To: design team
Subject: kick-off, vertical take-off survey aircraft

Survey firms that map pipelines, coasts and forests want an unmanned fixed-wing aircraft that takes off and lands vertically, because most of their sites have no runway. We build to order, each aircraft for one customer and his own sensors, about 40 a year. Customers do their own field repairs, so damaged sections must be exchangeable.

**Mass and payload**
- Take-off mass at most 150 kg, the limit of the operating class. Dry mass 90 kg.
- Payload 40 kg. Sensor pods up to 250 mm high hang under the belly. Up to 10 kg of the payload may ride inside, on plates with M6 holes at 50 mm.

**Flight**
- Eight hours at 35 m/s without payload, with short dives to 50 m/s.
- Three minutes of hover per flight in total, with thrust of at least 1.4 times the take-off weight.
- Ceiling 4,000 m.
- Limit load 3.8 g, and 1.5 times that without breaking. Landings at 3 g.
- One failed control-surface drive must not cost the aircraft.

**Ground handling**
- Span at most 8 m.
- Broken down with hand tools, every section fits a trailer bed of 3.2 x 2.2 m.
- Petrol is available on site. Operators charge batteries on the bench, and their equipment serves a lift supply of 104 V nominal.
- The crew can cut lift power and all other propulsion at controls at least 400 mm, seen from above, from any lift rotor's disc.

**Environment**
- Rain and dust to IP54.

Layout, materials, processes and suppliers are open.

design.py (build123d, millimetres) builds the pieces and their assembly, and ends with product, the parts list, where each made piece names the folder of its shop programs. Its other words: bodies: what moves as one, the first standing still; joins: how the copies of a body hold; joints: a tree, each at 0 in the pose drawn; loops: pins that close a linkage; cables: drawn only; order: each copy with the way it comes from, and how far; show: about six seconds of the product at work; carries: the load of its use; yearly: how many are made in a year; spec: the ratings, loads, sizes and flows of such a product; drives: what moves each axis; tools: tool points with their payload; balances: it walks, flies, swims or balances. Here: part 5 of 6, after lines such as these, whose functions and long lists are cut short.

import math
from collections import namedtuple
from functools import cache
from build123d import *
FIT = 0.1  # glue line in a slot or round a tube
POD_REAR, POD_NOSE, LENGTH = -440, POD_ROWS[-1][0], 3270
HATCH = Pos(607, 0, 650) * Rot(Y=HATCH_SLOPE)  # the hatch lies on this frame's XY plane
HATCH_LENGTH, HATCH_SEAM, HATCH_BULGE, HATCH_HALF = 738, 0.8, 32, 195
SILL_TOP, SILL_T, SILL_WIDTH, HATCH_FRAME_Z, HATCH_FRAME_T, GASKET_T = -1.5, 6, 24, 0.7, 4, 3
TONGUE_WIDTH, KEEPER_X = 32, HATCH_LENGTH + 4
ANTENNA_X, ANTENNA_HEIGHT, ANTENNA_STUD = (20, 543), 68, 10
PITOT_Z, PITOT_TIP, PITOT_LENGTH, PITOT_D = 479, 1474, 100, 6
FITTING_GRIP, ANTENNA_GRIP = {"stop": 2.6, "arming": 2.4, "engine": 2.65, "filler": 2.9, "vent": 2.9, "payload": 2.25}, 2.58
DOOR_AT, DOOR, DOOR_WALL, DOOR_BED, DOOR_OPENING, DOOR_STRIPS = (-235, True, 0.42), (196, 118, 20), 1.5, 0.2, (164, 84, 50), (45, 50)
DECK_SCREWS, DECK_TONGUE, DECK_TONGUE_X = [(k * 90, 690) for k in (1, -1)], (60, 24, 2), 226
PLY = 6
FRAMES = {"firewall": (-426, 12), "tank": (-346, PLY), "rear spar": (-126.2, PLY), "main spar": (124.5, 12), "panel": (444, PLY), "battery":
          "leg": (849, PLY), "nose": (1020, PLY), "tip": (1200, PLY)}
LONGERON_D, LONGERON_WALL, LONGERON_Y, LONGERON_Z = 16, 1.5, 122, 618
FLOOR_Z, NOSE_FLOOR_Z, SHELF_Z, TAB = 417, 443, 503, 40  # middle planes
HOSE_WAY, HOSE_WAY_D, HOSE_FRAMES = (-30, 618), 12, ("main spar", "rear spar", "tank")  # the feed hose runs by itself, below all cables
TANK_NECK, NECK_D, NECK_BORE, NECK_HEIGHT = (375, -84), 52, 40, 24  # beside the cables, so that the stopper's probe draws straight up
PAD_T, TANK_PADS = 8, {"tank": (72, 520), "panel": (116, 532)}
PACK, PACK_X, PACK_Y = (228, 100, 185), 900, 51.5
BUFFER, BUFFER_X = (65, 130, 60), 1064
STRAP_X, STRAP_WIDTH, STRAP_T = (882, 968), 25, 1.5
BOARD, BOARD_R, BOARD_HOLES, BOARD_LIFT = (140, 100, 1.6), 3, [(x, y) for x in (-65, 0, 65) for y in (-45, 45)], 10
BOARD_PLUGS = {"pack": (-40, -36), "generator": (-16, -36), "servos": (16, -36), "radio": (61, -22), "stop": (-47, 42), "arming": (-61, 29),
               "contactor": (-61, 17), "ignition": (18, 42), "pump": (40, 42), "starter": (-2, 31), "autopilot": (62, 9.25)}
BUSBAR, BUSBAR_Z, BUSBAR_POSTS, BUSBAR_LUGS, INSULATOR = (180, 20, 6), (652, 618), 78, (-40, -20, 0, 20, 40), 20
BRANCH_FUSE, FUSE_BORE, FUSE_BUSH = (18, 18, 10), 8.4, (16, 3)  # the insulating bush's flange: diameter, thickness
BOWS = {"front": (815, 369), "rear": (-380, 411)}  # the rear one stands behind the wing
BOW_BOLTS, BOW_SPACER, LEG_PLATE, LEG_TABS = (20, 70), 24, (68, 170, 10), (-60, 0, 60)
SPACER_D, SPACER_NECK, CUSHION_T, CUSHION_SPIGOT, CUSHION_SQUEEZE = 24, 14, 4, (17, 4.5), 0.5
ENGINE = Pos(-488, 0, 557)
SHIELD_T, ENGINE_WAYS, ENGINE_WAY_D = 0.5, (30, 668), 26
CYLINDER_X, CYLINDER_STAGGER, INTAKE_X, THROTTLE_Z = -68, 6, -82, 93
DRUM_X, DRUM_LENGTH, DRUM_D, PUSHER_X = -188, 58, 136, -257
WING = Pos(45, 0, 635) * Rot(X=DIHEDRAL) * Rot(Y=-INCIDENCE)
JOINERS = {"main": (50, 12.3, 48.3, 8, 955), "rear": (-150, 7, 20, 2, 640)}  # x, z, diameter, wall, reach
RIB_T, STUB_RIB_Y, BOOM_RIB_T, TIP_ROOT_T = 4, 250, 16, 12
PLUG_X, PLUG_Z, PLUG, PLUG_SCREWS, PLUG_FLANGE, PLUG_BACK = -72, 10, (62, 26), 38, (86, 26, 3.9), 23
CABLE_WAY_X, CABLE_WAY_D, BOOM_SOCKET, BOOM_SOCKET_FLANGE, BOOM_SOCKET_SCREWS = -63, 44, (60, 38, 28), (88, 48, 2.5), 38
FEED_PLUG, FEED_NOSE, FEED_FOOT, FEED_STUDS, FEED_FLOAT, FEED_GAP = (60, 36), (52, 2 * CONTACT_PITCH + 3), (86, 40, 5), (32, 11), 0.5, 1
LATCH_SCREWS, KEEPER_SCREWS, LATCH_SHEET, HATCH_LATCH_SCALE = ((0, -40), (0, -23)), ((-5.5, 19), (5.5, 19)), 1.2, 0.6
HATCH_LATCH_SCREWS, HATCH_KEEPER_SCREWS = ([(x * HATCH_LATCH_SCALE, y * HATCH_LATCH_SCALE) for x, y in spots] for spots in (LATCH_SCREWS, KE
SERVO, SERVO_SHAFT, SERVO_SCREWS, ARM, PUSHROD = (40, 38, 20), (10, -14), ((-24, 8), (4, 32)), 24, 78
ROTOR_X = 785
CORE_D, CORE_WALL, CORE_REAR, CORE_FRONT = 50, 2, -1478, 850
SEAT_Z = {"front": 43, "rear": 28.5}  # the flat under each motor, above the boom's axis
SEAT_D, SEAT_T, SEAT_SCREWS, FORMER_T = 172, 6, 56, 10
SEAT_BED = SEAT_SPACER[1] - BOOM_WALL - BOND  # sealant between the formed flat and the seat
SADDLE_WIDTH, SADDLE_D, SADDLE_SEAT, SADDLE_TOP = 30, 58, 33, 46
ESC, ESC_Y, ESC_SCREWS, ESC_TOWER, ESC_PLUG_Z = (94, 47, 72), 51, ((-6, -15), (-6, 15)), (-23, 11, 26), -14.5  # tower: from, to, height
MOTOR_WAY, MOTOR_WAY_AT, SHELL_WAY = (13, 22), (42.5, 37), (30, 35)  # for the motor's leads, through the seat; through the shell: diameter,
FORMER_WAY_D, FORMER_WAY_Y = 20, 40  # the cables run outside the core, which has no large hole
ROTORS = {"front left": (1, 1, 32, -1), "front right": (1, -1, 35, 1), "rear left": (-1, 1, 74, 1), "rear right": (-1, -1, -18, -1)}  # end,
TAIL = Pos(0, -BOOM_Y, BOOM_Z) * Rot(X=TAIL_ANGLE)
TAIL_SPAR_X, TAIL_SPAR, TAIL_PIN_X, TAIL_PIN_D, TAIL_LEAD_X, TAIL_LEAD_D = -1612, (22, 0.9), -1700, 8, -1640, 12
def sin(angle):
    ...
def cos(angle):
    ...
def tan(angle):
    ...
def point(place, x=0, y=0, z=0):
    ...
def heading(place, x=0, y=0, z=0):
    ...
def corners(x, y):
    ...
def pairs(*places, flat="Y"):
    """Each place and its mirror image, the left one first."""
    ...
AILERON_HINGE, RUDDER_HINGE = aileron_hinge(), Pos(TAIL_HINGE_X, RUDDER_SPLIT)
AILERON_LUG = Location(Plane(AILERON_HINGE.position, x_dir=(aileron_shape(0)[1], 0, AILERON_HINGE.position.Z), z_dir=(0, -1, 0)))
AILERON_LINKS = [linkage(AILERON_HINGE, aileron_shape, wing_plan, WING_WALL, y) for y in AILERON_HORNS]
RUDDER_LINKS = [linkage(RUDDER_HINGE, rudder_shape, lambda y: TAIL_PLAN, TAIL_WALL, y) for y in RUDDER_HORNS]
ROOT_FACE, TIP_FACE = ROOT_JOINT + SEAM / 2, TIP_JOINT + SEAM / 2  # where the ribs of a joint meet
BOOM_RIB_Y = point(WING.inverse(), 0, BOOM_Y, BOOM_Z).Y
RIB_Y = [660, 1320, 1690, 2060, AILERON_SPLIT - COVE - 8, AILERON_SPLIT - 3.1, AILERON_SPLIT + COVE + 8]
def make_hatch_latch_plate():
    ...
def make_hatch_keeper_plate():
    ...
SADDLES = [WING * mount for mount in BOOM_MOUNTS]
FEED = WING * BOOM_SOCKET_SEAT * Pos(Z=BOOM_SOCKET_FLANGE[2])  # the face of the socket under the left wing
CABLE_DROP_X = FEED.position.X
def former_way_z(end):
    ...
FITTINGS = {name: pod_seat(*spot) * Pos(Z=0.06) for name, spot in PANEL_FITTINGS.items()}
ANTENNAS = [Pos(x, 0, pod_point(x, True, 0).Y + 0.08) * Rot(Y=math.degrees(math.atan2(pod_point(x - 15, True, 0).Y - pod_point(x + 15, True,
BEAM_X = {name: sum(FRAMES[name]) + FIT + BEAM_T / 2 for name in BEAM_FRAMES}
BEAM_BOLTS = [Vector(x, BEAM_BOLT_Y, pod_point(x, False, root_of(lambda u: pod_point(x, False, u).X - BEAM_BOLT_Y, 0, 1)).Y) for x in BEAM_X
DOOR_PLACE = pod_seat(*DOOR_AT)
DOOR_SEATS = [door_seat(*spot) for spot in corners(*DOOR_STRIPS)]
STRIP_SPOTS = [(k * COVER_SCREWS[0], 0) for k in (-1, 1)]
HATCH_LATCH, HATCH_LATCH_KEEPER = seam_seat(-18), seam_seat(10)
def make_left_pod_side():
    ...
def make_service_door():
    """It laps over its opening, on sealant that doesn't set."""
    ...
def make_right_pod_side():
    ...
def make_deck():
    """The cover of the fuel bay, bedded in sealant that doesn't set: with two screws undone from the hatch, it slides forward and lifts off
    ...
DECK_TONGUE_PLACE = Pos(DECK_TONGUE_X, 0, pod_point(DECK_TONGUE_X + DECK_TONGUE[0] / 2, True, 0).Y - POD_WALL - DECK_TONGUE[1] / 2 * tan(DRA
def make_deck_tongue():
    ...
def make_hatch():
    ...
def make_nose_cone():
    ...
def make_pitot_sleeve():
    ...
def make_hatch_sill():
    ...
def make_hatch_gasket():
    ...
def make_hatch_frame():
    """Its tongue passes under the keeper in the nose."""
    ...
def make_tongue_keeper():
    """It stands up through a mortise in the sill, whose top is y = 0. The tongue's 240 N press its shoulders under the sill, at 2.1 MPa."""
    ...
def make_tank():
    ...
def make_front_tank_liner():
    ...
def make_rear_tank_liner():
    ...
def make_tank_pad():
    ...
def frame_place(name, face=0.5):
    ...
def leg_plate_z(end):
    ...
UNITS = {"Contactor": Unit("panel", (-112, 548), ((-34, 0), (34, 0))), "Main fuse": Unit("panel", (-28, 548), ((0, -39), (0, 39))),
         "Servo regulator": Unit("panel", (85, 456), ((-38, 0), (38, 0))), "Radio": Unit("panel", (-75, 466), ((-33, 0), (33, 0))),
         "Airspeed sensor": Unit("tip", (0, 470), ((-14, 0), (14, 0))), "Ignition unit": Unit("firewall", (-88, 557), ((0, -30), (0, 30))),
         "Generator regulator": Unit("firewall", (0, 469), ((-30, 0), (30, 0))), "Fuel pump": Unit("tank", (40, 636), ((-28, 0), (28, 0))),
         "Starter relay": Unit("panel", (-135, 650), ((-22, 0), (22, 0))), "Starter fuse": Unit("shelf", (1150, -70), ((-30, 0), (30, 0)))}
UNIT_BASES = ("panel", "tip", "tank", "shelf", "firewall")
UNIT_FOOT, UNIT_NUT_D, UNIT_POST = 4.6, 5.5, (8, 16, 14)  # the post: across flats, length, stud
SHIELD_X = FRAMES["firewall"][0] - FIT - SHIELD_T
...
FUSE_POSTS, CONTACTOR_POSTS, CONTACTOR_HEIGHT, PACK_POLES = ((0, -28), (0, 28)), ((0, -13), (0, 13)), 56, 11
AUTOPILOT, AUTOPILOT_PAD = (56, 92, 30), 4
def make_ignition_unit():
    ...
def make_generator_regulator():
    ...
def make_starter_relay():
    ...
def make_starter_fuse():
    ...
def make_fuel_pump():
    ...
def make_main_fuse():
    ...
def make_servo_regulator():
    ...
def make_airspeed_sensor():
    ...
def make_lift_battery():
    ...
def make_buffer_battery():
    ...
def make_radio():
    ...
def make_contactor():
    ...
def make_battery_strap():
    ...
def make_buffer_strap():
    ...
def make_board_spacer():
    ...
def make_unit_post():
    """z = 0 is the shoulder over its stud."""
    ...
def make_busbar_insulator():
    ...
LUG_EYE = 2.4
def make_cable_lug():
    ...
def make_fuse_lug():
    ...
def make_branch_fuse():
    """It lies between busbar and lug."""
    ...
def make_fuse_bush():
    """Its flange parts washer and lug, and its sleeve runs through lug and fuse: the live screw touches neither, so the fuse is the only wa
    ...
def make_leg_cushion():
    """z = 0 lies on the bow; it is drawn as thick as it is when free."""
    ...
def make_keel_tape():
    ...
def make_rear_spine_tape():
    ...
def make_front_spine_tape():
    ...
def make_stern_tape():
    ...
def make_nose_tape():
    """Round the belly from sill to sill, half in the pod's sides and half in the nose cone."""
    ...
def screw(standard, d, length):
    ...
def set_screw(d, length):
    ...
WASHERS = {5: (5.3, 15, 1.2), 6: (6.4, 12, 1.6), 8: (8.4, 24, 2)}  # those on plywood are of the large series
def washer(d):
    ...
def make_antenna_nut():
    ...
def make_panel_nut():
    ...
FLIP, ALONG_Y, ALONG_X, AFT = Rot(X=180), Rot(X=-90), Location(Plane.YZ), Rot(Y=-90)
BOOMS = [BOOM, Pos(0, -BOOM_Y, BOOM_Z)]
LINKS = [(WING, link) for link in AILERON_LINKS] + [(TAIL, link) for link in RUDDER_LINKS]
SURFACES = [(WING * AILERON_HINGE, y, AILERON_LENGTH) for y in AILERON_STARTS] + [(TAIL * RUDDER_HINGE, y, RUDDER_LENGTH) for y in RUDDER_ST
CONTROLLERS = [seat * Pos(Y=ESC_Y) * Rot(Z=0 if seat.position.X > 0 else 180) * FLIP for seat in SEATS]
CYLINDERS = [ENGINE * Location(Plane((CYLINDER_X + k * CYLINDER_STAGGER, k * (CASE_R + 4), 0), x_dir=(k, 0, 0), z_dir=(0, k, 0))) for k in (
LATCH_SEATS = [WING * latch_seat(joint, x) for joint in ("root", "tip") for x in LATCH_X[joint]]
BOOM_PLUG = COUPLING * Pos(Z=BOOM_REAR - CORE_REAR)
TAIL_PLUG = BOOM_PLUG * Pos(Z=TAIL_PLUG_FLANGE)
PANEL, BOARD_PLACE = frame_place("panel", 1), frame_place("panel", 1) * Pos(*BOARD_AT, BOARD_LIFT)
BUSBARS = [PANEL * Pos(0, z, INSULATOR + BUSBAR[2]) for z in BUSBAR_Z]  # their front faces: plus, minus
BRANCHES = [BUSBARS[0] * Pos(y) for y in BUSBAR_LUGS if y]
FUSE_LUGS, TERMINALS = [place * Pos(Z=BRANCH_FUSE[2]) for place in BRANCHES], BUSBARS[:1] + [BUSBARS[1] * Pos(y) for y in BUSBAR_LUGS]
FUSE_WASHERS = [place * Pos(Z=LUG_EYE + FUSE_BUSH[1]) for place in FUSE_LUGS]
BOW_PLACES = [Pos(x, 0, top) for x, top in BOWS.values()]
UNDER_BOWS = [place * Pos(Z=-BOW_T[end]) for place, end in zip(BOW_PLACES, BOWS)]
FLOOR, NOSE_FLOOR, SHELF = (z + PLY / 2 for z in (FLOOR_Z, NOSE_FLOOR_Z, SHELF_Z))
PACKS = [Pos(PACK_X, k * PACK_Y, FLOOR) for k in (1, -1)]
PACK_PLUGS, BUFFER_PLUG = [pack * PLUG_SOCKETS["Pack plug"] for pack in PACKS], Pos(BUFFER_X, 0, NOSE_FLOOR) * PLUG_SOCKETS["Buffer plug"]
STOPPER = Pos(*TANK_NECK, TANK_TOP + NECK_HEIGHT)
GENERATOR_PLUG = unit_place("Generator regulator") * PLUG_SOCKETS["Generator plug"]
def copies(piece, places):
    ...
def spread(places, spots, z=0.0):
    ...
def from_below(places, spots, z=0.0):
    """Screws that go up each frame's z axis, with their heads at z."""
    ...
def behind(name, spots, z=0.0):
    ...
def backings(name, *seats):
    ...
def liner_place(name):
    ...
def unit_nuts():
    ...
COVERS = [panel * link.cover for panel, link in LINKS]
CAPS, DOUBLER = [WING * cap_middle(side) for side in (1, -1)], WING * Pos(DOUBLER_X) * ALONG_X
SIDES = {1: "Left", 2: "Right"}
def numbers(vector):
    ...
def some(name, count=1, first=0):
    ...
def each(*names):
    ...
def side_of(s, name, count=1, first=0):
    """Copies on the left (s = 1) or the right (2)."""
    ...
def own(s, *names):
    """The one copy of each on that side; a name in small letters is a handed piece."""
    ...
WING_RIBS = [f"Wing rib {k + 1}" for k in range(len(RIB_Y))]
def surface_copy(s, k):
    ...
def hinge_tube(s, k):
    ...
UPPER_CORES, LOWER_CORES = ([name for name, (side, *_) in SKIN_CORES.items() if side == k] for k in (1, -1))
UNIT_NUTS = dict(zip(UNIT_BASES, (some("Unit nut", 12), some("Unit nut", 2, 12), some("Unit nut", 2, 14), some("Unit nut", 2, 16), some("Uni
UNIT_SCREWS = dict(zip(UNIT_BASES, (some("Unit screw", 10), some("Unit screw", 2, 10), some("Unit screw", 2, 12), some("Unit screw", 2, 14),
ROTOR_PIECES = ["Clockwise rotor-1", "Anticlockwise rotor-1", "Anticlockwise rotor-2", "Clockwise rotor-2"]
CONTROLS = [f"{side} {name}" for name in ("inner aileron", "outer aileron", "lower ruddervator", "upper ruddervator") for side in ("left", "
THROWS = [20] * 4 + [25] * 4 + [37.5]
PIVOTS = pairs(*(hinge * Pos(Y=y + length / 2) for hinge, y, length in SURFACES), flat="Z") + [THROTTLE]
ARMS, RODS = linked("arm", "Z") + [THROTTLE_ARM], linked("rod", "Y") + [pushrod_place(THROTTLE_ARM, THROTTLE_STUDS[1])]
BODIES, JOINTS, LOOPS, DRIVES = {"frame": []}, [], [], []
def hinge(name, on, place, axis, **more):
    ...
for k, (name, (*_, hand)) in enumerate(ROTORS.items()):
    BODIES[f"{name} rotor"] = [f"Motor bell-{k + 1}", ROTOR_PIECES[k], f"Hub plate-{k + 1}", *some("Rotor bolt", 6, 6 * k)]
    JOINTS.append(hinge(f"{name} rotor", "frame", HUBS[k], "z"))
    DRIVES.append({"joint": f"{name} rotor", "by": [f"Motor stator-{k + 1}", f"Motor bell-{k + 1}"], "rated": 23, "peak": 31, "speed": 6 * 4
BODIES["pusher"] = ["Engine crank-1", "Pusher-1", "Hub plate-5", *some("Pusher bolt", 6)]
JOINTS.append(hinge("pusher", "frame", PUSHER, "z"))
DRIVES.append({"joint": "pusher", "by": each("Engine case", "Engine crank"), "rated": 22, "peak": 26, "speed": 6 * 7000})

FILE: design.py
for k, name in enumerate(CONTROLS):
    n, s = k + 1, k % 2 + 1
    fittings = [f"{piece}-{n}" for piece in ("Horn", "Horn stud", "Horn nut")]
    carried = surface_copy(s, k // 2) + hinge_tube(s, k // 2) + side_of(s, "Hinge bush", 2, k // 2 * 2) + fittings if k < 8 else []
    BODIES.update({name: carried or ["Engine throttle-1", "Arm stud-10"], f"{name} servo": [f"Servo arm-{n}", f"Arm stud-{n}"], f"{name} rod": [f"Pushrod-{n}"]})
    JOINTS += [hinge(name, "frame", PIVOTS[k], "y", range=[-THROWS[k], THROWS[k]]), hinge(f"{name} servo", "frame", ARMS[k], "y"), hinge(f"{name} rod", f"{name} servo", RODS[k], "z")]
    LOOPS.append({"between": [f"{name} rod", name], "at": numbers(point(RODS[k], PUSHROD)), "axis": numbers(heading(RODS[k], z=1))})
    DRIVES.append({"joint": name, "by": [f"Servo-{n}", f"Servo arm-{n}"], "rated": 3.4, "peak": 6.0, "speed": 330})


def spin(lift, pusher):
    return {**{f"{name} rotor": 360 * lift * hand for name, (*_, hand) in ROTORS.items()}, "pusher": 360 * pusher}


def steer(roll=0.0, pitch=0.0, yaw=0.0):
    """The hinges of the two sides point opposite ways."""
    return {name: roll if "aileron" in name else yaw + pitch * (1 if "left" in name else -1) for name in CONTROLS[:-1]}


# ================================================================ Order of assembly

def put(names, way, travel):
    return {"put": names, "from": numbers(way), "travel": travel}


def group(name, first, *rest):
    return {"group": name, "steps": [{"put": first}, *rest]}


def ways(place):
    """A frame's x, y and z."""
    return [heading(place, x=1), heading(place, y=1), heading(place, z=1)]


def side_ways(s, place):
    """The same on the left (s = 1) or the right (2)."""
    return [Vector(v.X, v.Y if (place.position.Y >= 0) == (s == 1) else -v.Y, v.Z) for v in ways(place)]


X, Y, Z = ways(Location())


def control_groups(s, k):
    """A surface with its tube, bushes and horn, and a servo on its cover."""
    panel, link = LINKS[k]
    along, below, inward = side_ways(s, SURFACES[k][0])[1], -side_ways(s, panel * link.horn)[2], side_ways(s, COVERS[k])[2]
    return [group(f"surface {2 * k + s}", surface_copy(s, k), put(hinge_tube(s, k), along, 380), put(side_of(s, "Hinge bush", 1, 2 * k), -along, 10),
                  put(side_of(s, "Hinge bush", 1, 2 * k + 1), along, 10), put(side_of(s, "Horn", 1, k), below, 20)),
            group(f"servo {2 * k + s}", side_of(s, "Servo cover", 1, k), put(side_of(s, "Servo", 1, k) + side_of(s, "Servo arm", 1, k), inward, 40),
                  put(side_of(s, "Servo screw", 2, 2 * k), -inward, 30))]


def servo_steps(s, k):
    _, across, inward = side_ways(s, COVERS[k])
    return [put([f"@servo {2 * k + s}"], -inward, 60), put(side_of(s, "Cover screw", 4, 4 * k), -inward, 40), put(side_of(s, "Pushrod", 1, k), -inward, 40),
            {"put": side_of(s, "Arm stud", 1, k) + side_of(s, "Horn stud", 1, k), "path": [numbers(-across * 14), numbers(-inward * 40)]},
            {"put": side_of(s, "Horn nut", 1, k), "path": [numbers(across * 8), numbers(-inward * 40)]}]


def backing_steps(s, name, seats, first=0):
    return [put(side_of(s, name, 1, first + k), side_ways(s, seat)[2], 20) for k, seat in enumerate(seats)]


def wing_groups(s):
    ahead, out, up = side_ways(s, WING)
    off, along, above = side_ways(s, WING * AILERON_HINGE)
    under = side_ways(s, FEED)[2]
    return [
        *control_groups(s, 0), *control_groups(s, 1),
        group(f"root rib {s}", own(s, "Root rib"), put(own(s, "Plug frame"), out, 20)),
        group(f"lower skin {s}", own(s, "lower skin"), put(side_of(s, "Nut strip", 4) + own(s, "wing tape", *LOWER_CORES), up, 40)),
        group(f"upper skin {s}", own(s, "upper skin"), put(own(s, *UPPER_CORES), -up, 60)),
        group(f"wing {s}", own(s, "Spar web"), put(own(s, "Web doubler"), ahead, 20), put(own(s, "Rear spar", "Root spar"), -ahead, 40), put(own(s, "Boom rib", *WING_RIBS), up, 90),
              put(side_of(s, "Boom yoke", 2), out, 40), put([f"@root rib {s}"], -out, 40),
              put(own(s, "Tip rib"), out, 20), *(put(side_of(s, "Spar cap", 1, k), side_ways(s, CAPS[k])[2] * (1 - 2 * k), 30) for k in (0, 1)),
              put(own(s, "Main sleeve", "Rear sleeve"), -out, 490), put(own(s, "Hinge lug"), -side_ways(s, WING * AILERON_LUG)[0], 160), put(own(s, "Pin collar"), along, 20),
              *backing_steps(s, "Root keeper plate", LATCH_SEATS[:2]), *backing_steps(s, "Latch plate", LATCH_SEATS[2:], 2),
              put([f"@lower skin {s}"], -up, 60), put([f"@upper skin {s}"], up, 80), put(own(s, "Wing plug"), -out, 40), put(side_of(s, "Connector screw", 2, 2), -out, 40),
              put(own(s, "Boom socket"), under, 40), put(side_of(s, "Socket screw", 2), under, 40),
              put([f"@surface {s}"], -off, 130), put([f"@surface {2 + s}"], -off, 130), put(own(s, "Aileron pin"), along, 900), put(own(s, "Collar screw"), -above, 40),
              *servo_steps(s, 0), *servo_steps(s, 1)),
        group(f"tip {s}", own(s, "tip"), {"put": side_of(s, "Tip keeper plate", 2), "path": [numbers(-up * 2), numbers(-out * 40)]}, put(own(s, "Tip root rib"), -out, 20),
              put(own(s, "Tip joiner", "Tip pin"), -out, 20)),
        group(f"end rib {s}", own(s, "Centre end rib"), put(side_of(s, "Torque arm", 1, 1), -out, 20)),
    ]


def motor_group(k):
    parts, away = [f"Motor stator-{k + 1}", f"Motor winding-{k + 1}", *some("Motor bearing", 2, 2 * k), f"Motor bell-{k + 1}"], ways(CONTROLLERS[k])[0]
    return group(f"motor {k + 1}", [f"Motor seat-{k + 1}"], put(parts, Z, 20), put(some("Motor screw", 4, 4 * k), -Z, 30),
                 put([f"Speed controller-{k + 1}"], -Z, 20), put(some("Controller screw", 2, 2 * k), -Z, 90), put([f"Motor plug-{k + 1}"], away, 90), put([f"Supply plug-{k + 1}"], -away, 90))


def boom_group(s):
    front = [own(s, "Front boom ring"), side_of(s, "Front motor former"), side_of(s, "Front motor former", 1, 1)]
    rear = [side_of(s, "Boom saddle", 1, 1), side_of(s, "Rear motor former"), side_of(s, "Rear motor former", 1, 1), own(s, "Rear boom ring"), own(s, "Coupling spigot")]
    _, out, up = side_ways(s, SADDLES[0])
    return group(f"boom {s}", own(s, "Boom core"), put(side_of(s, "Plug stool", 2), X, 920), put(side_of(s, "Boom saddle"), X, 760),
                 *(put(names, X, 460) for names in front), *(put(names, -X, 1400) for names in rear),
                 put(side_of(s, "Locating pin", 4) + own(s, "Thread insert"), -Z, 20), put(side_of(s, "Locating pin", 1, 4), Y, 20), put(side_of(s, "Locating pin", 2, 5) + side_of(s, "Locating pin", 2, 8), out, 20),
                 put(own(s, "Boom feed plug"), up, 40), put(side_of(s, "Plug stud", 4), up, 50), put([f"Left boom tape-{s}"], Y, 60), put([f"Right boom tape-{s}"], -Y, 60),
                 put(own(s, "Former bush"), -X, 20), put(side_of(s, "Former bush", 2, 1), X, 20), put(side_of(s, "Tail bush", 1, 1), -Y, 50),
                 put(own(s, "Boom plug"), -X, 40), put(own(s, "Boom lower shell"), -Z, 60), put(own(s, "Boom upper shell"), Z, 80),
                 *(step for n in (s, s + 2) for step in (put(some("Seat spacer", 4, 4 * n - 4), Z, 30), put([f"@motor {n}"], Z, 100), put(some("Seat screw", 4, 4 * n - 4), Z, 80))),
                 put(side_of(s, "Boom post", 4), up, 40))


def tail_groups(s):
    _, along, out = side_ways(s, TAIL)
    threaded = side_of(s, "Tail rib", 2) + side_of(s, "Tail nose rib", 5) + side_of(s, "Tail rib", 2, 2)
    return [
        *control_groups(s, 2), *control_groups(s, 3),
        group(f"inner skin {s}", own(s, "inner tail skin"), put(side_of(s, "Nut strip", 4, 4) + own(s, "Tail tape"), out, 30)),
        group(f"panel {s}", own(s, "Tail socket"), put(own(s, "Spar seat"), X, 140), put(own(s, "Coupling sleeve"), X, 40), put(own(s, "Socket cap"), -X, 20),
              put(own(s, "Tail spar"), along, 80), put(own(s, "Tail pin", "Tail bush") + side_of(s, "Locating pin", 1, 7), along, 40), *(put([rib], along, 1050) for rib in threaded),
              put(own(s, "Tail web"), -X, 110), put(side_of(s, "Hinge lug", 1, 1), -X, 140), put(side_of(s, "Pin collar", 1, 1), along, 20),
              put([f"@inner skin {s}"], -out, 60), put(own(s, "outer tail skin"), out, 60), put([f"@surface {4 + s}"], -X, 120), put([f"@surface {6 + s}"], -X, 120),
              put(own(s, "Ruddervator pin"), along, 950), put(side_of(s, "Collar screw", 1, 1), -out, 40), *servo_steps(s, 2), *servo_steps(s, 3)),
        group(f"catch {s}", own(s, "Coupling catch"), put(own(s, "Lock pin"), -Z, 50), put(own(s, "Catch screw"), Z, 30)),
    ]


def fitted(name, out, nut):
    return [put(each(name), out, 40), put([f"Panel nut-{nut}"], -out, 40)]


def pod_groups():
    sill_x, _, sill_z = ways(HATCH)
    fittings = zip(("Stop button", "Arming switch", "Engine switch", "Fuel filler", "Fuel vent", "Payload socket"), FITTINGS.values())
    return [
        group("firewall", each("Firewall"), put(some("Tee nut", 4) + UNIT_NUTS["firewall"], X, 20), put(each("Heat shield"), -X, 10)),
        group("tank frame", each("Tank frame"), put(UNIT_NUTS["tank"], -X, 20), put(some("Tank pad", 2) + each("Fuel pump") + ["Hose bush-3"], X, 10),
              put(UNIT_SCREWS["tank"], X, 50)),
        group("rear spar frame", each("Rear spar frame"), put(["Hose bush-2"], -X, 20), put(each("Rear payload beam"), X, 20), put(each("Rear tank liner"), X, 30)),
        group("panel", each("Panel frame"), put(UNIT_NUTS["panel"] + some("Tank pad", 2, 2) + each("Cable seal"), -X, 20), put(some("Board spacer", 6) + some("Busbar insulator", 4), X, 70),
              put(some("Spacer screw", 6) + some("Insulator screw", 4), -X, 20), put(each("Contactor", "Main fuse", "Servo regulator", "Radio", "Starter relay", "Power board") + some("Busbar", 2), X, 70),
              put(UNIT_SCREWS["panel"] + some("Board screw", 6) + some("Insulator screw", 4, 4) + some("Branch fuse", 4), X, 70), put(some("Fuse lug", 4) + some("Cable lug", 6), X, 70),
              put(some("Fuse bush", 4), X, 70), put(some("Terminal washer", 10), X, 70), put(some("Fuse screw", 4) + some("Terminal screw", 6), X, 70)),
        group("tank", each("Tank"), put(each("Tank stopper"), Z, 220)),
        group("payload floor", each("Payload floor"), put(some("Tray post", 4), Z, 10), put(some("Tray screw", 4), -Z, 20), put(each("Payload tray"), Z, 10),
              put(some("Tray screw", 4, 4), Z, 20)),
        group("shelf", each("Avionics shelf"), put(UNIT_NUTS["shelf"], -Z, 20), put(each("Autopilot pad", "Starter fuse"), Z, 20), put(UNIT_SCREWS["shelf"], Z, 40),
              put(each("Autopilot"), Z, 20)),
        group("tip frame", each("Tip frame"), put(UNIT_NUTS["tip"], -X, 20), put(each("Airspeed sensor", "Link antenna"), X, 10), put(UNIT_SCREWS["tip"], X, 30)),
        group("joiners", each("Main joiner", "Rear joiner"), *(put(own(s, *names), side_ways(s, WING)[1], JOINERS["main"][4]) for s in SIDES
                                                              for names in (("Main spar block", "Rear spar block"), ("Torque arm",))),
              *(put(own(s, "Cross pin"), side_ways(s, WING)[0], 70) for s in SIDES)),
        group("sill", each("Hatch sill"), put(each("Tongue keeper"), -sill_z, 30), put(each("Nose tape"), -sill_z, 20), put(each("Hatch gasket"), sill_z, 20)),
        group("right side", each("Right pod side"), put(own(2, "Hatch latch plate"), -side_ways(2, HATCH_LATCH)[2], 20)),
        group("left side", each("Left pod side"), put(own(1, "Hatch latch plate"), -side_ways(1, HATCH_LATCH)[2], 20), put(each("Stern tape"), X, 20),
              *(put(some("Nut strip", 1, 16 + k), heading(seat, z=-1), 20) for k, seat in enumerate(DOOR_SEATS)),
              put(each("Antenna"), heading(ANTENNAS[0], z=1), 30), put(each("Antenna nut"), heading(ANTENNAS[0], z=-1), 30),
              *(step for k, (name, seat) in enumerate(fittings) for step in fitted(name, heading(seat, z=1), k + 1))),
        group("deck", each("Deck"), put(["Antenna-2"], heading(ANTENNAS[1], z=1), 30), put(["Antenna nut-2"], heading(ANTENNAS[1], z=-1), 90),
              put(each("Deck former", "Deck tongue"), -Z, 70)),
        group("nose", each("Nose cone"), put(each("Pitot sleeve"), X, 30), put(each("Pitot tube"), X, 70)),
        group("hatch", each("Hatch"),
              *(put(names, side_ways(s, HATCH_LATCH_KEEPER)[2] * way, 20) for s in SIDES
                for names, way in ((own(s, "Hatch keeper plate"), -1), (own(s, "Hatch latch keeper"), 1), (side_of(s, "Hatch screw", 2, 2), 1))),
              put(each("Hatch frame"), -sill_z, 20)),
        *(group(f"{end} bow", each(f"{end.title()} bow"), put(some("Leg cushion", 4, 4 * k), Z, 20), put(some("Leg cushion", 4, 8 + 4 * k), -Z, 20)) for k, end in enumerate(BOWS)),
        group("throttle servo", each("Throttle shelf"), put(["Servo-9", "Servo arm-9"], Z, 20), put(some("Shelf screw", 2, 2), -Z, 20)),
        group("engine", each("Engine case", "Engine intake", "Engine throttle", "Engine crank") + some("Engine cylinder", 2) + some("Engine silencer", 2),
              put(each("Engine mount"), X, 20), put(each("Mount grommet"), X, 50),
              put(some("Engine bolt", 4), X, 60), put(["@throttle servo"], Z, 200), put(some("Shelf screw", 2), Z, 200),
              put(["Pushrod-9"], -Y, 180), put(["Arm stud-9", "Arm stud-10"], -Y, 180)),
    ]


def pod_steps():
    sill_x, _, sill_z = ways(HATCH)
    return [
        {"put": each("Main spar frame")}, put(each("Front payload beam", "Hose bush"), X, 20), put(each("Front tank liner"), X, 30), put(some("Longeron", 2), X, 600),
        put(["@rear spar frame"], -X, 340),
        put(["@tank frame"], -X, 140), put(["Leg plate-2"], -X, 100),
        put(["@firewall"], -X, 60), put(["@joiners"], Z, 130), put(some("Main spar washer", 4), X, 330), put(some("Main spar bolt", 4), X, 360),
        *({"put": some(name, 4), "path": [[-20, 0, 0], [0, 0, 130]]} for name in ("Rear spar washer", "Rear spar bolt")),
        put(["@tank"], X, 800), put(["@panel"], X, 30), put(["@payload floor"], X, 80), put(each("Battery frame"), X, 20), put(each("Leg plate"), X, 20), put(each("Leg frame"), X, 20),
        put(each("Battery floor"), X, 100), put(each("Nose frame"), X, 20),
        put(each("Nose floor"), X, 20), put(["@shelf"], X, 20), put(["@tip frame"], X, 30), put(["@sill"], Z, 200),
        put(each("Keel tape"), -Z, 40), put(each("Rear spine tape", "Front spine tape"), Z, 20),
        put(["@left side"], side_ways(1, WING)[1], 1010), {"put": ["@right side"], "path": [[0, -18, 0], numbers(side_ways(2, WING)[1] * 1010)]},
        {"put": ["@deck"], "path": [[24, 0, 0.3], numbers(sill_z * 80)]}, put(some("Deck screw", 2), X, 160), put(["@nose"], sill_x, 60),
        put(each("Service door"), heading(DOOR_PLACE, z=1), 40), *(put(some("Door screw", 2, 2 * k), heading(seat, z=1), 30) for k, seat in enumerate(DOOR_SEATS)),
        put(some("Front leg spacer", 4) + some("Rear leg spacer", 4) + some("Payload plug", 4), -Z, 70), put(["@front bow"], -Z, 60), put(["@rear bow"], -Z, 60),
        put(some("Leg washer", 8), -Z, 460), put(some("Leg bolt", 8), -Z, 460),
        # Ignition unit and regulator are wired in the open; hose, plugs and spark plug caps go on from outside once the engine is bolted up
        put(some("Isolator", 4) + some("Firewall bush", 2) + some("Unit post", 4), -X, 45), put(each("Ignition unit", "Generator regulator"), -X, 40), put(UNIT_SCREWS["firewall"], -X, 50),
        put(["@engine"], -X, 40), put(some("Mount bolt", 4) + each("Generator plug"), -X, 300),
    ]


def centre_wing_steps(s):
    ahead, out, up = side_ways(s, WING)
    return [put(own(s, "Centre rib"), out, 730), put([f"@end rib {s}"], out, 520), put(side_of(s, "Cross pin", 1, 1), ahead, 140),
            put(own(s, "centre tape"), ahead, 40), *backing_steps(s, "Latch plate", LATCH_SEATS[:2]),
            *({"put": own(s, name), "path": [numbers(out * slip + up * way * 2), numbers(out * 60 + up * way * 60), numbers(up * way * 400)]}
              for name, way, slip in (("centre lower skin", -1, 1.8), ("centre upper skin", 1, 0.3))),
            put(own(s, "Wing socket"), out, 40), put(side_of(s, "Connector screw", 2), out, 40)]


def hooked_on(latch, screws, s, seat):
    """A latch comes down beyond its hook, and is drawn back under it."""
    _, along, up = side_ways(s, seat)
    return [{"put": latch, "path": [numbers(along * 2 + up * 0.3), numbers(up * 30)]}, put(screws, up, 30)]


def latch_steps(s, k):
    up = side_ways(s, LATCH_SEATS[k])[2]
    return [put(side_of(s, "Wing latch keeper", 1, k), up, 30), put(side_of(s, "Latch screw", 2, 8 + 2 * k), up, 30),
            *hooked_on(side_of(s, "Wing latch", 1, k), side_of(s, "Latch screw", 2, 2 * k), s, LATCH_SEATS[k])]


def rigging_steps(s):
    _, out, up = side_ways(s, SADDLES[0])
    return [put([f"@wing {s}"], out, 500), put([f"@tip {s}"], out, 220), *(step for k in range(4) for step in latch_steps(s, k)),
            put([f"@boom {s}"], -up, 200), put(side_of(s, "Boom bolt", 4), up, 90), put(own(s, "Tail plug"), -X, 40)]


ORDER = [
    *pod_groups(), *(motor_group(k) for k in range(4)), *(step for s in SIDES for step in (*wing_groups(s), boom_group(s), *tail_groups(s))),
    group("tail", each("Tail joiner", "Tail rear joiner"), *(put([f"@panel {s}"], -side_ways(s, TAIL)[1], 180) for s in SIDES), put(some("Top rib", 2), Z, 40),
          put(each("Top lower skin"), -Z, 60), put(each("Top upper skin"), Z, 40)),
    *pod_steps(), *centre_wing_steps(1), *centre_wing_steps(2), *rigging_steps(1), *rigging_steps(2),
    put(["@tail"], -X, 110), *(put([f"@catch {s}"], Z, 50) for s in SIDES), put(some("Coupling screw", 2), -Z, 30),
    put(ROTOR_PIECES, Z, 30), put(some("Hub plate", 4), Z, 20), put(some("Rotor bolt", 24), Z, 50),
    put(each("Pusher"), -X, 40), put(["Hub plate-5"], -X, 20), put(some("Pusher bolt", 6), -X, 50),
    put(some("Lift battery", 2), Z, 350), put(each("Buffer battery"), Z, 350), {"put": some("Battery strap", 2) + each("Buffer strap"), "in_place": "tied"},
    put(some("Pack plug", 2) + each("Buffer plug"), Z, 120),
    {"put": ["@hatch"], "turn": {"at": numbers(point(HATCH, HATCH_LENGTH, 0, 55)), "axis": [0, 1, 0], "angle": 1.5},
     "path": [numbers(heading(HATCH, -7)), numbers(heading(HATCH, z=120))]},
    *(step for s in SIDES for step in hooked_on(own(s, "Hatch latch"), side_of(s, "Hatch screw", 2), s, HATCH_LATCH)),
]


# ================================================================ Cables and hoses

RED, DARK, GREY, FUEL = "red rubber", "black rubber", "grey rubber", "yellow rubber"
WAY_Z, ON_CORE, OVER_SADDLE = ENGINE_WAYS[1], CORE_D / 2 + 3.7, SADDLE_SEAT + 3.8
# Where a controller's cables sag in the boom's pod, so that its seat lifts until a finger reaches the plugs: x from the rotors' centre, y, z
SLACK = {"front": ((612, 19), (660, 54, -12)), "rear": ((634, 18), (673, 57, -16))}


def lead(d, finish, *route):
    """A cable along straight runs through these points, with bends of over three diameters."""
    points = [Vector(p) for p in route]
    runs = [(b - a).normalized() for a, b in zip(points, points[1:])]
    marks = [(points[0], runs[0])]
    for at, a, b in zip(points[1:], runs, runs[1:]):
        back = max(3.2 * d * tan(a.get_angle(b) / 2), d)
        marks += [(at - a * back, a), (at + b * back, b)]
    marks.append((points[-1], runs[-1]))
    return {"d": d, "finish": finish, "through": [["frame", [round(v, 1) for v in at], numbers(way)] for at, way in marks]}


def on_side(s, panel, *points):
    """Points of the wing's or tail's frame, on the left (s = 1) or the right (2)."""
    hand = 1 if (panel.position.Y >= 0) == (s == 1) else -1
    return [Vector((p := point(panel, *at)).X, hand * p.Y, p.Z) for at in points]


def board_plug(name, reach):
    return [point(BOARD_PLACE, *BOARD_PLUGS[name], z) for z in (BOARD[2] + 8, reach)]


def unit_face(name, x, y, reach):
    return [point(unit_place(name), x, y, UNIT_SIZES[name][2] + z) for z in (0, reach)]


def sealed(name, x):
    """A cable's place in the seal, carried along the pod."""
    return (x, *SEAL_WAYS[name][1:])

def side_cables(s):
    hand, boom, cables = 3 - 2 * s, BOOMS[s - 1], []
    socket_y, plug_y = (ROOT_FACE + k * (RIB_T + FIT + PLUG_BACK) for k in (-1, 1))

    def to_socket(y, z, dx, dz):
        """Over the main joiner, then down and out through the torque arm."""
        return [(62, hand * y, z), *on_side(s, WING, *((PLUG_X + dx, span, PLUG_Z + dz) for span in (y, socket_y)))]

    def to_boom(dx, dz):
        ends = (BOOM_RIB_Y - 70, BOOM_RIB_Y - BOOM_SOCKET[1] / 2)
        return on_side(s, WING, *((PLUG_X + dx, y, PLUG_Z + dz) for y in (plug_y, RIB_Y[0] + 40)), *((CABLE_WAY_X + dx, y, dz + 2) for y in ends))

    def along_boom(way, over, beside):
        """From the feed plug over a saddle, between its posts, and on along the top of the core."""
        saddle, (y, z) = SADDLES[way < 0], over
        start = CABLE_DROP_X + way * FEED_PLUG[0] / 2 - saddle.position.X
        return [*on_side(s, saddle, (start, hand * y, z), (way * 24, hand * y, z)), point(boom, saddle.position.X + way * 62, beside[0], z - 4),
                *(point(boom, x, *beside) for x in (saddle.position.X + way * 110, way * 570))]

    def to_controller(end, way, over, beside, dy, dz):
        (x, aside), sag = SLACK[end]
        plug_x = ROTOR_X + ESC_TOWER[0] - KEYED_PLUGS["Supply plug"][0][2]
        return [*along_boom(way, over, beside), point(boom, way * x, beside[0] + aside, beside[1]),
                *(point(boom, way * x, y + dy, z + dz) for x, y, z in (sag, *((x, FORMER_WAY_Y, former_way_z(end)) for x in (704, plug_x))))]

    def to_motor(end, way, x, y, drop):
        z, plug_x = former_way_z(end) - drop, ESC_TOWER[1] + KEYED_PLUGS["Motor plug"][0][2]
        return [point(boom, way * (ROTOR_X + dx), y, height) for dx, height in ((plug_x, z), (x, z), (x, SEAT_Z[end] + SEAT_BED + SEAT_T))]

    for end, way, lug in (("front", 1, BUSBAR_LUGS[4]), ("rear", -1, BUSBAR_LUGS[3])):
        for pole, finish in enumerate((RED, DARK)):
            at, z, k = point(BUSBARS[pole], hand * lug, 0, 5 if pole else BRANCH_FUSE[2] + 3.6), LEVELS[pole], 2 * pole - 1
            start = [at, at + (26, 0, 0), (at.X + 26, at.Y, z)] if pole else [at + (0, 0, 8.1), (at.X, at.Y, z)]
            cables += [lead(7, finish, *start, *to_socket(lug, z, 5 * way, 4.5 * k)), lead(7, finish, *to_boom(5 * way, 4.5 * k)),
                       lead(7, finish, *to_controller(end, way, (3.6 * k, OVER_SADDLE), (3.6 * k, ON_CORE), 3.6 * k, -1.5))]
        cables.append(lead(4, GREY, *to_controller(end, way, (2.7, OVER_SADDLE + 5.8), (9.6, ON_CORE - 2.6), 0, 4.8)))
        cables += [lead(6, DARK, *to_motor(end, way, MOTOR_WAY_AT[0], MOTOR_WAY_AT[1] + dy, 0)) for dy in (-6.5, 0, 6.5)]
        cables.append(lead(3, GREY, *to_motor(end, way, MOTOR_WAY_AT[0] + 4.5, MOTOR_WAY_AT[1] + 3.3, 5)))
    servos = f"{SIDES[s].lower()} servos"
    cables += [lead(6, GREY, *unit_face("Servo regulator", 8 * hand - 14, 10, 56), sealed(servos, 528), *to_socket(abs(SEAL_WAYS[servos][1]), CABLE_SLOT_Z, 14, 0)),
               lead(6, GREY, *to_boom(14, 0))]
    tail_way = [(x, -FORMER_WAY_Y, former_way_z("rear")) for x in (-690, -744)]
    cables.append(lead(5, GREY, *along_boom(-1, (-2.4, OVER_SADDLE + 6.1), (-10.2, ON_CORE - 2.4)),
                       *(point(boom, *p) for p in ((-630, -21, 22), *tail_way, (-ROTOR_X, -48, 0), (-ROTOR_X, 0, 0))), point(boom * BOOM_PLUG, z=-BOOM_PLUG_BACK)))
    # Each servo's lead has 60 of slack, on which its cover comes down
    for k, link in enumerate(AILERON_LINKS):
        end, z = point(link.servo * SERVO_PLUG_AT, SERVO_PLUG[0]), 9 + 5 * k
        waves = [(x, RIB_Y[3] + 40 + 50 * n, z) for n, x in enumerate((-32, -76) * 3)]
        past_ribs = [(-30, RIB_Y[4] - 20, z), (-30, RIB_Y[4] + 10, z)] + [(-12, RIB_Y[4] + 80, z), (-12, RIB_Y[5] - 100, z), (-30, RIB_Y[5] - 30, z), (-30, RIB_Y[5] + 30, z)] * k
        cables.append(lead(4, GREY, *on_side(s, WING, (PLUG_X - 22, plug_y, z), (-116, RIB_Y[0] + 60, z), (-116, BOOM_RIB_Y + 40, z), (-50, RIB_Y[1], z), *waves, *past_ribs,
                                             (end.X + 14, end.Y - 50, end.Z), (end.X + 14, end.Y, end.Z), end)))
    for link, k in zip(RUDDER_LINKS, (-1, 1)):
        end, x, z = point(link.servo * SERVO_PLUG_AT, SERVO_PLUG[0]), TAIL_LEAD_X, 2.2 * k
        loop = [(-1588, -4, 17.5 * k), (-1636, -4, 17.5 * k), (-1670, -22, 12 * k), (-1760, -22, 12 * k), (-1760, 5, 12 * k), (x, 5, z)]
        waves = [(x - 40 * (n % 2), 60 + 50 * n, z) for n in range(4)] + [(x + 4.5, 262, z)]
        cables.append(lead(4, GREY, *on_side(s, TAIL, (point(TAIL_PLUG, z=TAIL_PLUG_BACK).X, 0, z), (-1550, 0, z), *loop, *waves, (x + 4.5, end.Y - 40, z), (x + 4.5, end.Y, end.Z), end)))
    return cables


def pod_cables():
    poles = [[point(plug, y, KEYED_PLUGS["Pack plug"][0][1] / 2, 20) for y in (-PACK_POLES, PACK_POLES)] for plug in PACK_PLUGS]  # plus, minus
    fuse = [point(unit_place("Main fuse"), *spot, UNIT_SIZES["Main fuse"][2] + POST_HEIGHT) for spot in FUSE_POSTS]
    contactor = [point(unit_place("Contactor"), *spot, CONTACTOR_HEIGHT + POST_HEIGHT) for spot in CONTACTOR_POSTS]
    plus, minus = (point(bar, z=5) for bar in BUSBARS)
    pilot, pilot_z, crank_z = AUTOPILOT_X - AUTOPILOT[0] / 2, SHELF + AUTOPILOT_PAD + 16, ENGINE.position.Z
    nipples = [[point(STOPPER, NIPPLE_R * cos(a), NIPPLE_R * sin(a), z) for z in (NIPPLE, 40)] for a in (0, 120, 240)]
    ignition_y = UNITS["Ignition unit"].at[0] + UNIT_SIZES["Ignition unit"][0] / 2
    starter_fuse, relay = ([point(unit_place(name), *spot, UNIT_SIZES[name][2] + POST_HEIGHT) for spot in STARTER_POSTS[name]] for name in ("Starter fuse", "Starter relay"))
    regulator, dipole = unit_place("Generator regulator").position, frame_place("tip", 1) * Pos(*LINK_ANTENNA_AT)
    regulator_top, pitot_x = regulator.Z + UNIT_SIZES["Generator regulator"][1] / 2, PITOT_TIP - PITOT_LENGTH - PITOT_NIPPLES[1]

    def past_packs(y, z):
        return [(1048, y, z), (600, y, z)]

    def to_nose(y, z, dy, dz):
        """Past the packs, and under the shelf through the tip frame."""
        side = math.copysign(1, y)
        return [*past_packs(y, z)[::-1], (1104, side * 108, 480 + dz), (1160, side * (52 + dy), 474 + dz)]

    def fitting(name, reach=54):
        return [point(FITTINGS[name], z=-depth) for depth in (reach, 30)]

    def from_buffer(y, z):
        return [point(BUFFER_PLUG, y, 0, KEYED_PLUGS["Buffer plug"][0][2]), (BUFFER_PLUG.position.X, y, z)]

    def to_engine(name, dy, dz, x):
        """From the seal through the fuel bay and the left bush in the firewall, into the engine's mount."""
        return [sealed(name, -150), *((at, ENGINE_WAYS[0] + dy, WAY_Z + dz + rise) for at, rise in ((-330, 14), (-392, 0), (x, 0)))]

    def to_regulator(name, dy, dz, x):
        return [*to_engine(name, dy, dz, x), (x, ENGINE_WAYS[0] + dy, regulator_top)]

    def out_of_mount(x, unit_y, start_z, y, z):
        """From the side of a unit, up inside the mount to its window."""
        return [(x, unit_y, start_z), (x, y, start_z), (x, y, z)]

    def paired(pole, y):
        """The lift leads close up behind the packs' link, which keeps their field from the compass."""
        return [pole, pole - (38, 0, 0), (700, y, 612), (632, y, 592)]

    return [
        lead(12, RED, poles[0][0], poles[0][0] - (39, 0, 0), poles[1][1] - (39, 0, 0), poles[1][1]),
        lead(12, RED, *paired(poles[1][0], -6.5), fuse[0] + (70, 0, 0), fuse[0]),
        lead(12, RED, fuse[1], fuse[1] + (72, 0, 0), contactor[0] + (42, 0, 0), contactor[0]),
        lead(12, RED, contactor[1] + (-1, 0, 5), (contactor[1].X - 1, contactor[1].Y, 610), (540, -70, 640), (530, 0, plus.Z), plus),
        lead(12, DARK, *paired(poles[0][1], 6.5), minus + (60, 0, 0), minus),
        *(lead(3, GREY, at := point(plug, 0, -KEYED_PLUGS["Pack plug"][0][1] / 2, 20), (1060, at.Y, at.Z), *((AUTOPILOT_X, at.Y / 2, z) for z in (590, SHELF + AUTOPILOT_PAD + AUTOPILOT[2])))
          for plug in PACK_PLUGS),
        lead(6, RED, *from_buffer(12, 547), *past_packs(110, 547), *board_plug("pack", 90)[::-1]),
        lead(6, RED, *from_buffer(-4, 562), (starter_fuse[0].X, starter_fuse[0].Y, 562), starter_fuse[0]),
        lead(6, RED, starter_fuse[1], (starter_fuse[1].X, starter_fuse[1].Y, 574), (1100, -100, 574), *past_packs(-112, 559), (548, -130, 580), (522, relay[0].Y, relay[0].Z), relay[0]),
        lead(6, RED, relay[1], (516, relay[1].Y, relay[1].Z), (530, -100, 672), (556, -50, 677), sealed("starter plus", 556), *to_regulator("starter plus", 0, -6.8, -461)),
        lead(6, DARK, *from_buffer(-14, 551), *past_packs(-112, 551), (540, -108, 560), (536, -76, 640), (536, -44, 672), sealed("starter minus", 508), *to_regulator("starter minus", -6.4, -2, -461)),
        lead(3, RED, *board_plug("starter", 112), (572, -70, 625), (500, -135, 606), *(point(unit_place("Starter relay"), 0, y, 20) for y in (-44, -UNIT_SIZES["Starter relay"][1] / 2))),
        lead(3, GREY, *unit_face("Servo regulator", -22, -14, 52), (526, 46, 660), sealed("regulator", 512), *to_regulator("regulator", 5.5, 4, -465)),
        lead(4, GREY, (pilot, 30, pilot_z), (pilot - 24, 30, pilot_z), *past_packs(120, 535), *board_plug("autopilot", 60)[::-1]),
        lead(4, GREY, (pilot, 40, pilot_z), (pilot - 20, 40, pilot_z), *past_packs(112, 529), *unit_face("Servo regulator", 28, -8, 100)[::-1]),
        lead(8, RED, *board_plug("servos", 56), *unit_face("Servo regulator", 13, -8, 44)[::-1]),
        lead(4, DARK, *unit_face("Servo regulator", 28, 12, 60), *fitting("payload")),
        lead(3, DARK, *board_plug("radio", 104), *unit_face("Radio", 20, 14, 90)[::-1]),
        lead(3, GREY, (pilot, -22, pilot_z), (pilot - 24, -22, pilot_z), *past_packs(-110, 543), *unit_face("Radio", -20, 0, 90)[::-1]),
        lead(3, DARK, *unit_face("Radio", -30, 16, 80), *to_nose(-121, 543, 0, 0), (1228, -52, 474), *(point(dipole, z=z) for z in (22, LINK_ANTENNA[2]))),
        lead(3, DARK, (pilot, -30, pilot_z), (pilot - 21, -30, pilot_z), *past_packs(-112, 535), (538, -150, 550), (538, -150, 678), point(ANTENNAS[1], z=-30), point(ANTENNAS[1], z=-ANTENNA_STUD)),
        lead(3, DARK, (pilot, -38, pilot_z), (pilot - 18, -38, pilot_z), *past_packs(-120, 531), (532, -158, 545), (532, -158, 670), sealed("antenna", 520), sealed("antenna", 70),
             point(ANTENNAS[0], z=-20), point(ANTENNAS[0], z=-ANTENNA_STUD)),
        lead(3, GREY, (pilot + AUTOPILOT[0], 12, pilot_z), (1236, 12, pilot_z), *unit_face("Airspeed sensor", 6, 7, 16)[::-1]),
        *(lead(3, "clear", (pitot_x, k * PITOT_NIPPLES[0], PITOT_Z), (1330, k * PITOT_NIPPLES[0], PITOT_Z), *unit_face("Airspeed sensor", 4 * k, -3, 40)[::-1]) for k in (1, -1)),
        lead(4, RED, *board_plug("stop", 84), *to_nose(119, 543, -6, 0), (1214, 46, 474), (1240, 30, 480), *fitting("stop")),
        lead(3, RED, *board_plug("arming", 72), *to_nose(119, 549, 0, 6), (1212, 52, 480), *fitting("arming")),
        lead(3, RED, *board_plug("engine", 96), *to_nose(119, 554, 0, -6), (1212, 52, 468), *fitting("engine")),
        lead(3, RED, *board_plug("contactor", 36), point(unit_place("Contactor"), 56, 0, 46), point(unit_place("Contactor"), 27, 0, 46)),
        lead(4, RED, *board_plug("ignition", 54), sealed("ignition", 516), *to_engine("ignition", -5.5, 4.5, -455), (-455, -30, 618), (-455, -30, 535), (-455, ignition_y, 535)),
        lead(3, RED, *board_plug("pump", 62), sealed("pump", 522), sealed("pump", -140), (-200, -10.5, 660), *unit_face("Fuel pump", -4, 11, 50)[::-1]),
        lead(5, RED, *board_plug("generator", 44), (504, 10.5, 560), sealed("generator", 504), *to_regulator("generator", 6.6, -2.5, -458)),
        lead(4, GREY, *unit_face("Servo regulator", -34, -8, 64), (536, 30, 690), sealed("throttle", 505), *to_engine("throttle", 0, 7.5, -600),
             *(point(ENGINE * THROTTLE_SERVO * SERVO_PLUG_AT, SERVO_PLUG[0] + x, y, z) for x, y, z in ((14, 30, -14), (14, 0, 0), (0, 0, 0)))),
        lead(3, GREY, *(point(STOPPER, z=z) for z in (4, 34)), (405, -30, 674), sealed("level", 424), sealed("level", 520), (520, -30, 640), (520, 45, 600),
             *unit_face("Servo regulator", -28, 2, 70)[::-1]),
        lead(8, DARK, point(GENERATOR_PLUG, z=KEYED_PLUGS["Generator plug"][0][2]), (-520, 0, regulator.Z), (-565, 0, regulator.Z - 26), (-615, 0, regulator.Z),
             point(ENGINE, DRUM_X + 26, 0, -52), point(ENGINE, DRUM_X - 2, 0, -52)),
        lead(3, GREY, *out_of_mount(-466, ignition_y, 550, 12, 652), (-516, 12, 652), point(ENGINE, -28, 12, 48)),
        *(lead(6, DARK, *out_of_mount(-463, ignition_y, start_z, y, z), (-510, y, z), *(point(cylinder, 0, up, CYLINDER_HEIGHT + 9) for up in (-85, -11)))
          for cylinder, start_z, y, z in zip(CYLINDERS, (566, 576), (-8, -40), (660, 655))),
        # The pickup: along the tank's floor the hose is a steel mesh with openings of 0.02. It drinks wherever it is wet, and elsewhere its wet mesh holds back air
        lead(6, FUEL, point(STOPPER, z=-DIP_TUBE), (*TANK_NECK, 426), (-60, -40, 447), (-290, 0, 453)),
        lead(6, FUEL, *nipples[2], (300, -70, nipples[2][1].Z), (200, *HOSE_WAY), (-150, *HOSE_WAY), *unit_face("Fuel pump", 16, -6, 70)[::-1]),
        # From the pump through the firewall, and in an open loop to the carburettor's coupling
        lead(6, FUEL, *unit_face("Fuel pump", -16, -6, 24), (-282, *HOSE_WAY), (-358, *HOSE_WAY), *((x, -ENGINE_WAYS[0], WAY_Z) for x in (-392, -470)), (-524, -24, 692), (-524, 80, 692),
             *(point(ENGINE, INTAKE_X, y, FUEL_COUPLING[2]) for y in (80, FUEL_COUPLING[1]))),
        lead(6, FUEL, *nipples[0], (400, 92, 662), *fitting("filler", 56)),
        lead(6, FUEL, *nipples[1], (355, 96, 662), *fitting("vent", 56)),
        # The filler's earth strap, to the probe in the fuel
        lead(2, "green rubber", point(FITTINGS["filler"], -5, 0, -24), point(FITTINGS["filler"], -20, 0, -24), (420, 100, 645), *(point(STOPPER, 10, 17, z) for z in (20, 4))),
    ]


if __name__ == "__main__":
    assembly = Compound(children=[
        # Pod
        frame_place("firewall") * make_firewall(),  # Firewall-1
        frame_place("tank") * make_tank_frame(),  # Tank frame-1
        frame_place("rear spar") * make_rear_spar_frame(),  # Rear spar frame-1
        frame_place("main spar") * make_main_spar_frame(),  # Main spar frame-1
        frame_place("panel") * make_panel_frame(),  # Panel frame-1
        frame_place("battery") * make_battery_frame(),  # Battery frame-1
        frame_place("leg") * make_leg_frame(),  # Leg frame-1
        frame_place("nose") * make_nose_frame(),  # Nose frame-1
        frame_place("tip") * make_tip_frame(),  # Tip frame-1
        *copies(make_longeron(), pairs(Pos(FRAMES["firewall"][0], LONGERON_Y, LONGERON_Z) * ALONG_X)),  # Longeron
        Pos(Z=FLOOR_Z) * make_payload_floor(),  # Payload floor-1
        Pos(Z=FLOOR_Z) * make_battery_floor(),  # Battery floor-1
        Pos(Z=NOSE_FLOOR_Z) * make_nose_floor(),  # Nose floor-1
        Pos(Z=SHELF_Z) * make_avionics_shelf(),  # Avionics shelf-1
        Pos(SHIELD_X + SHIELD_T / 2) * ALONG_X * make_heat_shield(),  # Heat shield-1
        Location() * make_left_pod_side(),  # Left pod side-1
        Location() * make_right_pod_side(),  # Right pod side-1
        HATCH * make_deck(),  # Deck-1
        DECK_TONGUE_PLACE * make_deck_tongue(),  # Deck tongue-1
        Pos(DECK_FORMER_X) * ALONG_X * make_deck_former(),  # Deck former-1
        *copies(screw("ISO7380", 4, 12), spread([PANEL], DECK_SCREWS, PLY)),  # Deck screw
        DOOR_PLACE * make_service_door(),  # Service door-1
        *copies(screw("ISO7380", 3, 8), spread(DOOR_SEATS, STRIP_SPOTS, DOOR_BED + DOOR_WALL)),  # Door screw
        Location() * make_keel_tape(),  # Keel tape-1
        Location() * make_rear_spine_tape(),  # Rear spine tape-1
        Location() * make_front_spine_tape(),  # Front spine tape-1
        Location() * make_stern_tape(),  # Stern tape-1
        Location() * make_nose_tape(),  # Nose tape-1
        Location() * make_nose_cone(),  # Nose cone-1
        HATCH * make_hatch(),  # Hatch-1
        HATCH * Pos(Z=SILL_TOP - SILL_T / 2) * make_hatch_sill(),  # Hatch sill-1
        HATCH * Pos(Z=SILL_TOP + GASKET_T / 2) * make_hatch_gasket(),  # Hatch gasket-1
        HATCH * Pos(Z=HATCH_FRAME_Z + HATCH_FRAME_T / 2) * make_hatch_frame(),  # Hatch frame-1
        HATCH * Pos(KEEPER_X, 0, SILL_TOP) * ALONG_X * make_tongue_keeper(),  # Tongue keeper-1
        *copies(make_hatch_latch(), pairs(HATCH_LATCH, flat="X")),  # Hatch latch
        *copies(make_hatch_latch_keeper(), pairs(HATCH_LATCH_KEEPER, flat="X")),  # Hatch latch keeper
        *copies(make_hatch_latch_plate(), backings("Hatch latch plate", HATCH_LATCH)),  # Hatch latch plate
        *copies(make_hatch_keeper_plate(), backings("Hatch keeper plate", HATCH_LATCH_KEEPER)),  # Hatch keeper plate
        *copies(screw("ISO7380", 2.5, 8), pairs(*spread([HATCH_LATCH], HATCH_LATCH_SCREWS, LATCH_SHEET), *spread([HATCH_LATCH_KEEPER], HATCH_KEEPER_SCREWS, LATCH_SHEET))),  # Hatch screw
        Pos(POD_NOSE + FIT, 0, PITOT_Z) * ALONG_X * make_pitot_sleeve(),  # Pitot sleeve-1
        Pos(PITOT_TIP - PITOT_LENGTH, 0, PITOT_Z) * ALONG_X * make_pitot_tube(),  # Pitot tube-1
        *copies(make_antenna(), ANTENNAS),  # Antenna
        *copies(make_antenna_nut(), [place * Pos(Z=-ANTENNA_GRIP) * FLIP for place in ANTENNAS]),  # Antenna nut
        frame_place("tip", 1) * Pos(*LINK_ANTENNA_AT, FIT) * make_link_antenna(),  # Link antenna-1
        FITTINGS["stop"] * make_stop_button(),  # Stop button-1
        FITTINGS["arming"] * make_key_switch(),  # Arming switch-1
        FITTINGS["engine"] * make_key_switch(),  # Engine switch-1
        FITTINGS["filler"] * make_fuel_filler(),  # Fuel filler-1
        FITTINGS["vent"] * make_fuel_vent(),  # Fuel vent-1
        FITTINGS["payload"] * make_payload_socket(),  # Payload socket-1
        *copies(make_panel_nut(), [FITTINGS[name] * Pos(Z=-grip - PANEL_NUT) for name, grip in FITTING_GRIP.items()]),  # Panel nut
        Pos(BEAM_X["main spar"]) * ALONG_X * make_front_payload_beam(),  # Front payload beam-1
        Pos(BEAM_X["rear spar"]) * ALONG_X * make_rear_payload_beam(),  # Rear payload beam-1
        *copies(set_screw(6, 10), pairs(*(Pos(at) * Pos(Z=0.4) * FLIP for at in BEAM_BOLTS))),  # Payload plug
        # Legs
        BOW_PLACES[0] * make_front_bow(),  # Front bow-1
        BOW_PLACES[1] * make_rear_bow(),  # Rear bow-1
        *copies(make_leg_plate(), [Pos(x, 0, leg_plate_z(end)) for end, (x, _) in BOWS.items()]),  # Leg plate
        *copies(make_front_leg_spacer(), spread(BOW_PLACES[:1], corners(*BOW_BOLTS))),  # Front leg spacer
        *copies(make_rear_leg_spacer(), spread(BOW_PLACES[1:], corners(*BOW_BOLTS))),  # Rear leg spacer
        *copies(make_leg_cushion(), spread(BOW_PLACES, corners(*BOW_BOLTS)) + from_below(UNDER_BOWS, corners(*BOW_BOLTS))),  # Leg cushion
        *copies(washer(8), from_below(UNDER_BOWS, corners(*BOW_BOLTS), -CUSHION_T)),  # Leg washer
        *copies(screw("ISO4762", 8, 55), from_below(UNDER_BOWS, corners(*BOW_BOLTS), -CUSHION_T - WASHERS[8][2])),  # Leg bolt
        # Fuel
        Location() * make_tank(),  # Tank-1
        *copies(make_tank_pad(), spread([frame_place("tank", 1)], [(k * TANK_PADS["tank"][0], TANK_PADS["tank"][1]) for k in (1, -1)], PAD_T / 2)
                + spread([frame_place("panel", 0)], [(k * TANK_PADS["panel"][0], TANK_PADS["panel"][1]) for k in (1, -1)], -PAD_T / 2)),  # Tank pad
        liner_place("main spar") * make_front_tank_liner(),  # Front tank liner-1
        liner_place("rear spar") * make_rear_tank_liner(),  # Rear tank liner-1
        STOPPER * make_tank_stopper(),  # Tank stopper-1
        *copies(make_hose_bush(), [behind(name, [HOSE_WAY])[0] if name == "rear spar" else frame_place(name, 1) * Pos(HOSE_WAY) for name in HOSE_FRAMES]),  # Hose bush
        frame_place("panel") * make_cable_seal(),  # Cable seal-1
        unit_place("Fuel pump") * make_fuel_pump(),  # Fuel pump-1
        # Electrics
        unit_place("Ignition unit") * make_ignition_unit(),  # Ignition unit-1
        unit_place("Generator regulator") * make_generator_regulator(),  # Generator regulator-1
        GENERATOR_PLUG * keyed_plug("Generator plug"),  # Generator plug-1
        *copies(make_unit_post(), from_below([Pos(SHIELD_X) * ALONG_X], unit_spots("firewall"))),  # Unit post
        unit_place("Starter fuse") * make_starter_fuse(),  # Starter fuse-1
        unit_place("Starter relay") * make_starter_relay(),  # Starter relay-1
        unit_place("Contactor") * make_contactor(),  # Contactor-1
        unit_place("Main fuse") * make_main_fuse(),  # Main fuse-1
        unit_place("Servo regulator") * make_servo_regulator(),  # Servo regulator-1
        unit_place("Airspeed sensor") * make_airspeed_sensor(),  # Airspeed sensor-1
        unit_place("Radio") * make_radio(),  # Radio-1
        *copies(tee_nut(4), unit_nuts()),  # Unit nut
        *copies(screw("ISO4762", 4, 10), [seat_on(base, *spot) * Pos(Z=UNIT_FOOT) for base in UNIT_BASES for spot in unit_spots(base)]),  # Unit screw
        BOARD_PLACE * make_power_board(),  # Power board-1
        *copies(make_board_spacer(), spread([PANEL], BOARD_SPOTS)),  # Board spacer
        *copies(screw("ISO7380", 3, 10), behind("panel", BOARD_SPOTS)),  # Spacer screw
        *copies(screw("ISO7380", 3, 6), spread([BOARD_PLACE], BOARD_HOLES, BOARD[2])),  # Board screw
        *copies(make_busbar(), [bar * Pos(Z=-BUSBAR[2] / 2) for bar in BUSBARS]),  # Busbar
        *copies(make_busbar_insulator(), spread([PANEL], INSULATOR_SPOTS)),  # Busbar insulator
        *copies(screw("ISO7380", 5, 12), behind("panel", INSULATOR_SPOTS) + spread([PANEL], INSULATOR_SPOTS, INSULATOR + BUSBAR[2])),  # Insulator screw
        *copies(make_branch_fuse(), BRANCHES),  # Branch fuse
        *copies(make_fuse_lug(), FUSE_LUGS),  # Fuse lug
        *copies(make_fuse_bush(), spread(FUSE_LUGS, [(0, 0)], LUG_EYE)),  # Fuse bush
        *copies(make_cable_lug(), TERMINALS),  # Cable lug
        *copies(washer(6), FUSE_WASHERS + spread(TERMINALS, [(0, 0)], LUG_EYE)),  # Terminal washer
        *copies(screw("ISO7380", 6, 25), spread(FUSE_WASHERS, [(0, 0)], WASHERS[6][2])),  # Fuse screw
        *copies(screw("ISO7380", 6, 10), spread(TERMINALS, [(0, 0)], LUG_EYE + WASHERS[6][2])),  # Terminal screw
        *copies(make_lift_battery(), PACKS),  # Lift battery
        *copies(keyed_plug("Pack plug"), PACK_PLUGS),  # Pack plug
        *copies(make_battery_strap(), [Pos(x, 0, FLOOR + (PACK[2] - PLY) / 2) * ALONG_X for x in STRAP_X]),  # Battery strap
        Pos(BUFFER_X, 0, NOSE_FLOOR) * make_buffer_battery(),  # Buffer battery-1
        BUFFER_PLUG * keyed_plug("Buffer plug"),  # Buffer plug-1
        Pos(BUFFER_X, 0, NOSE_FLOOR + (BUFFER[2] - PLY) / 2) * ALONG_X * make_buffer_strap(),  # Buffer strap-1
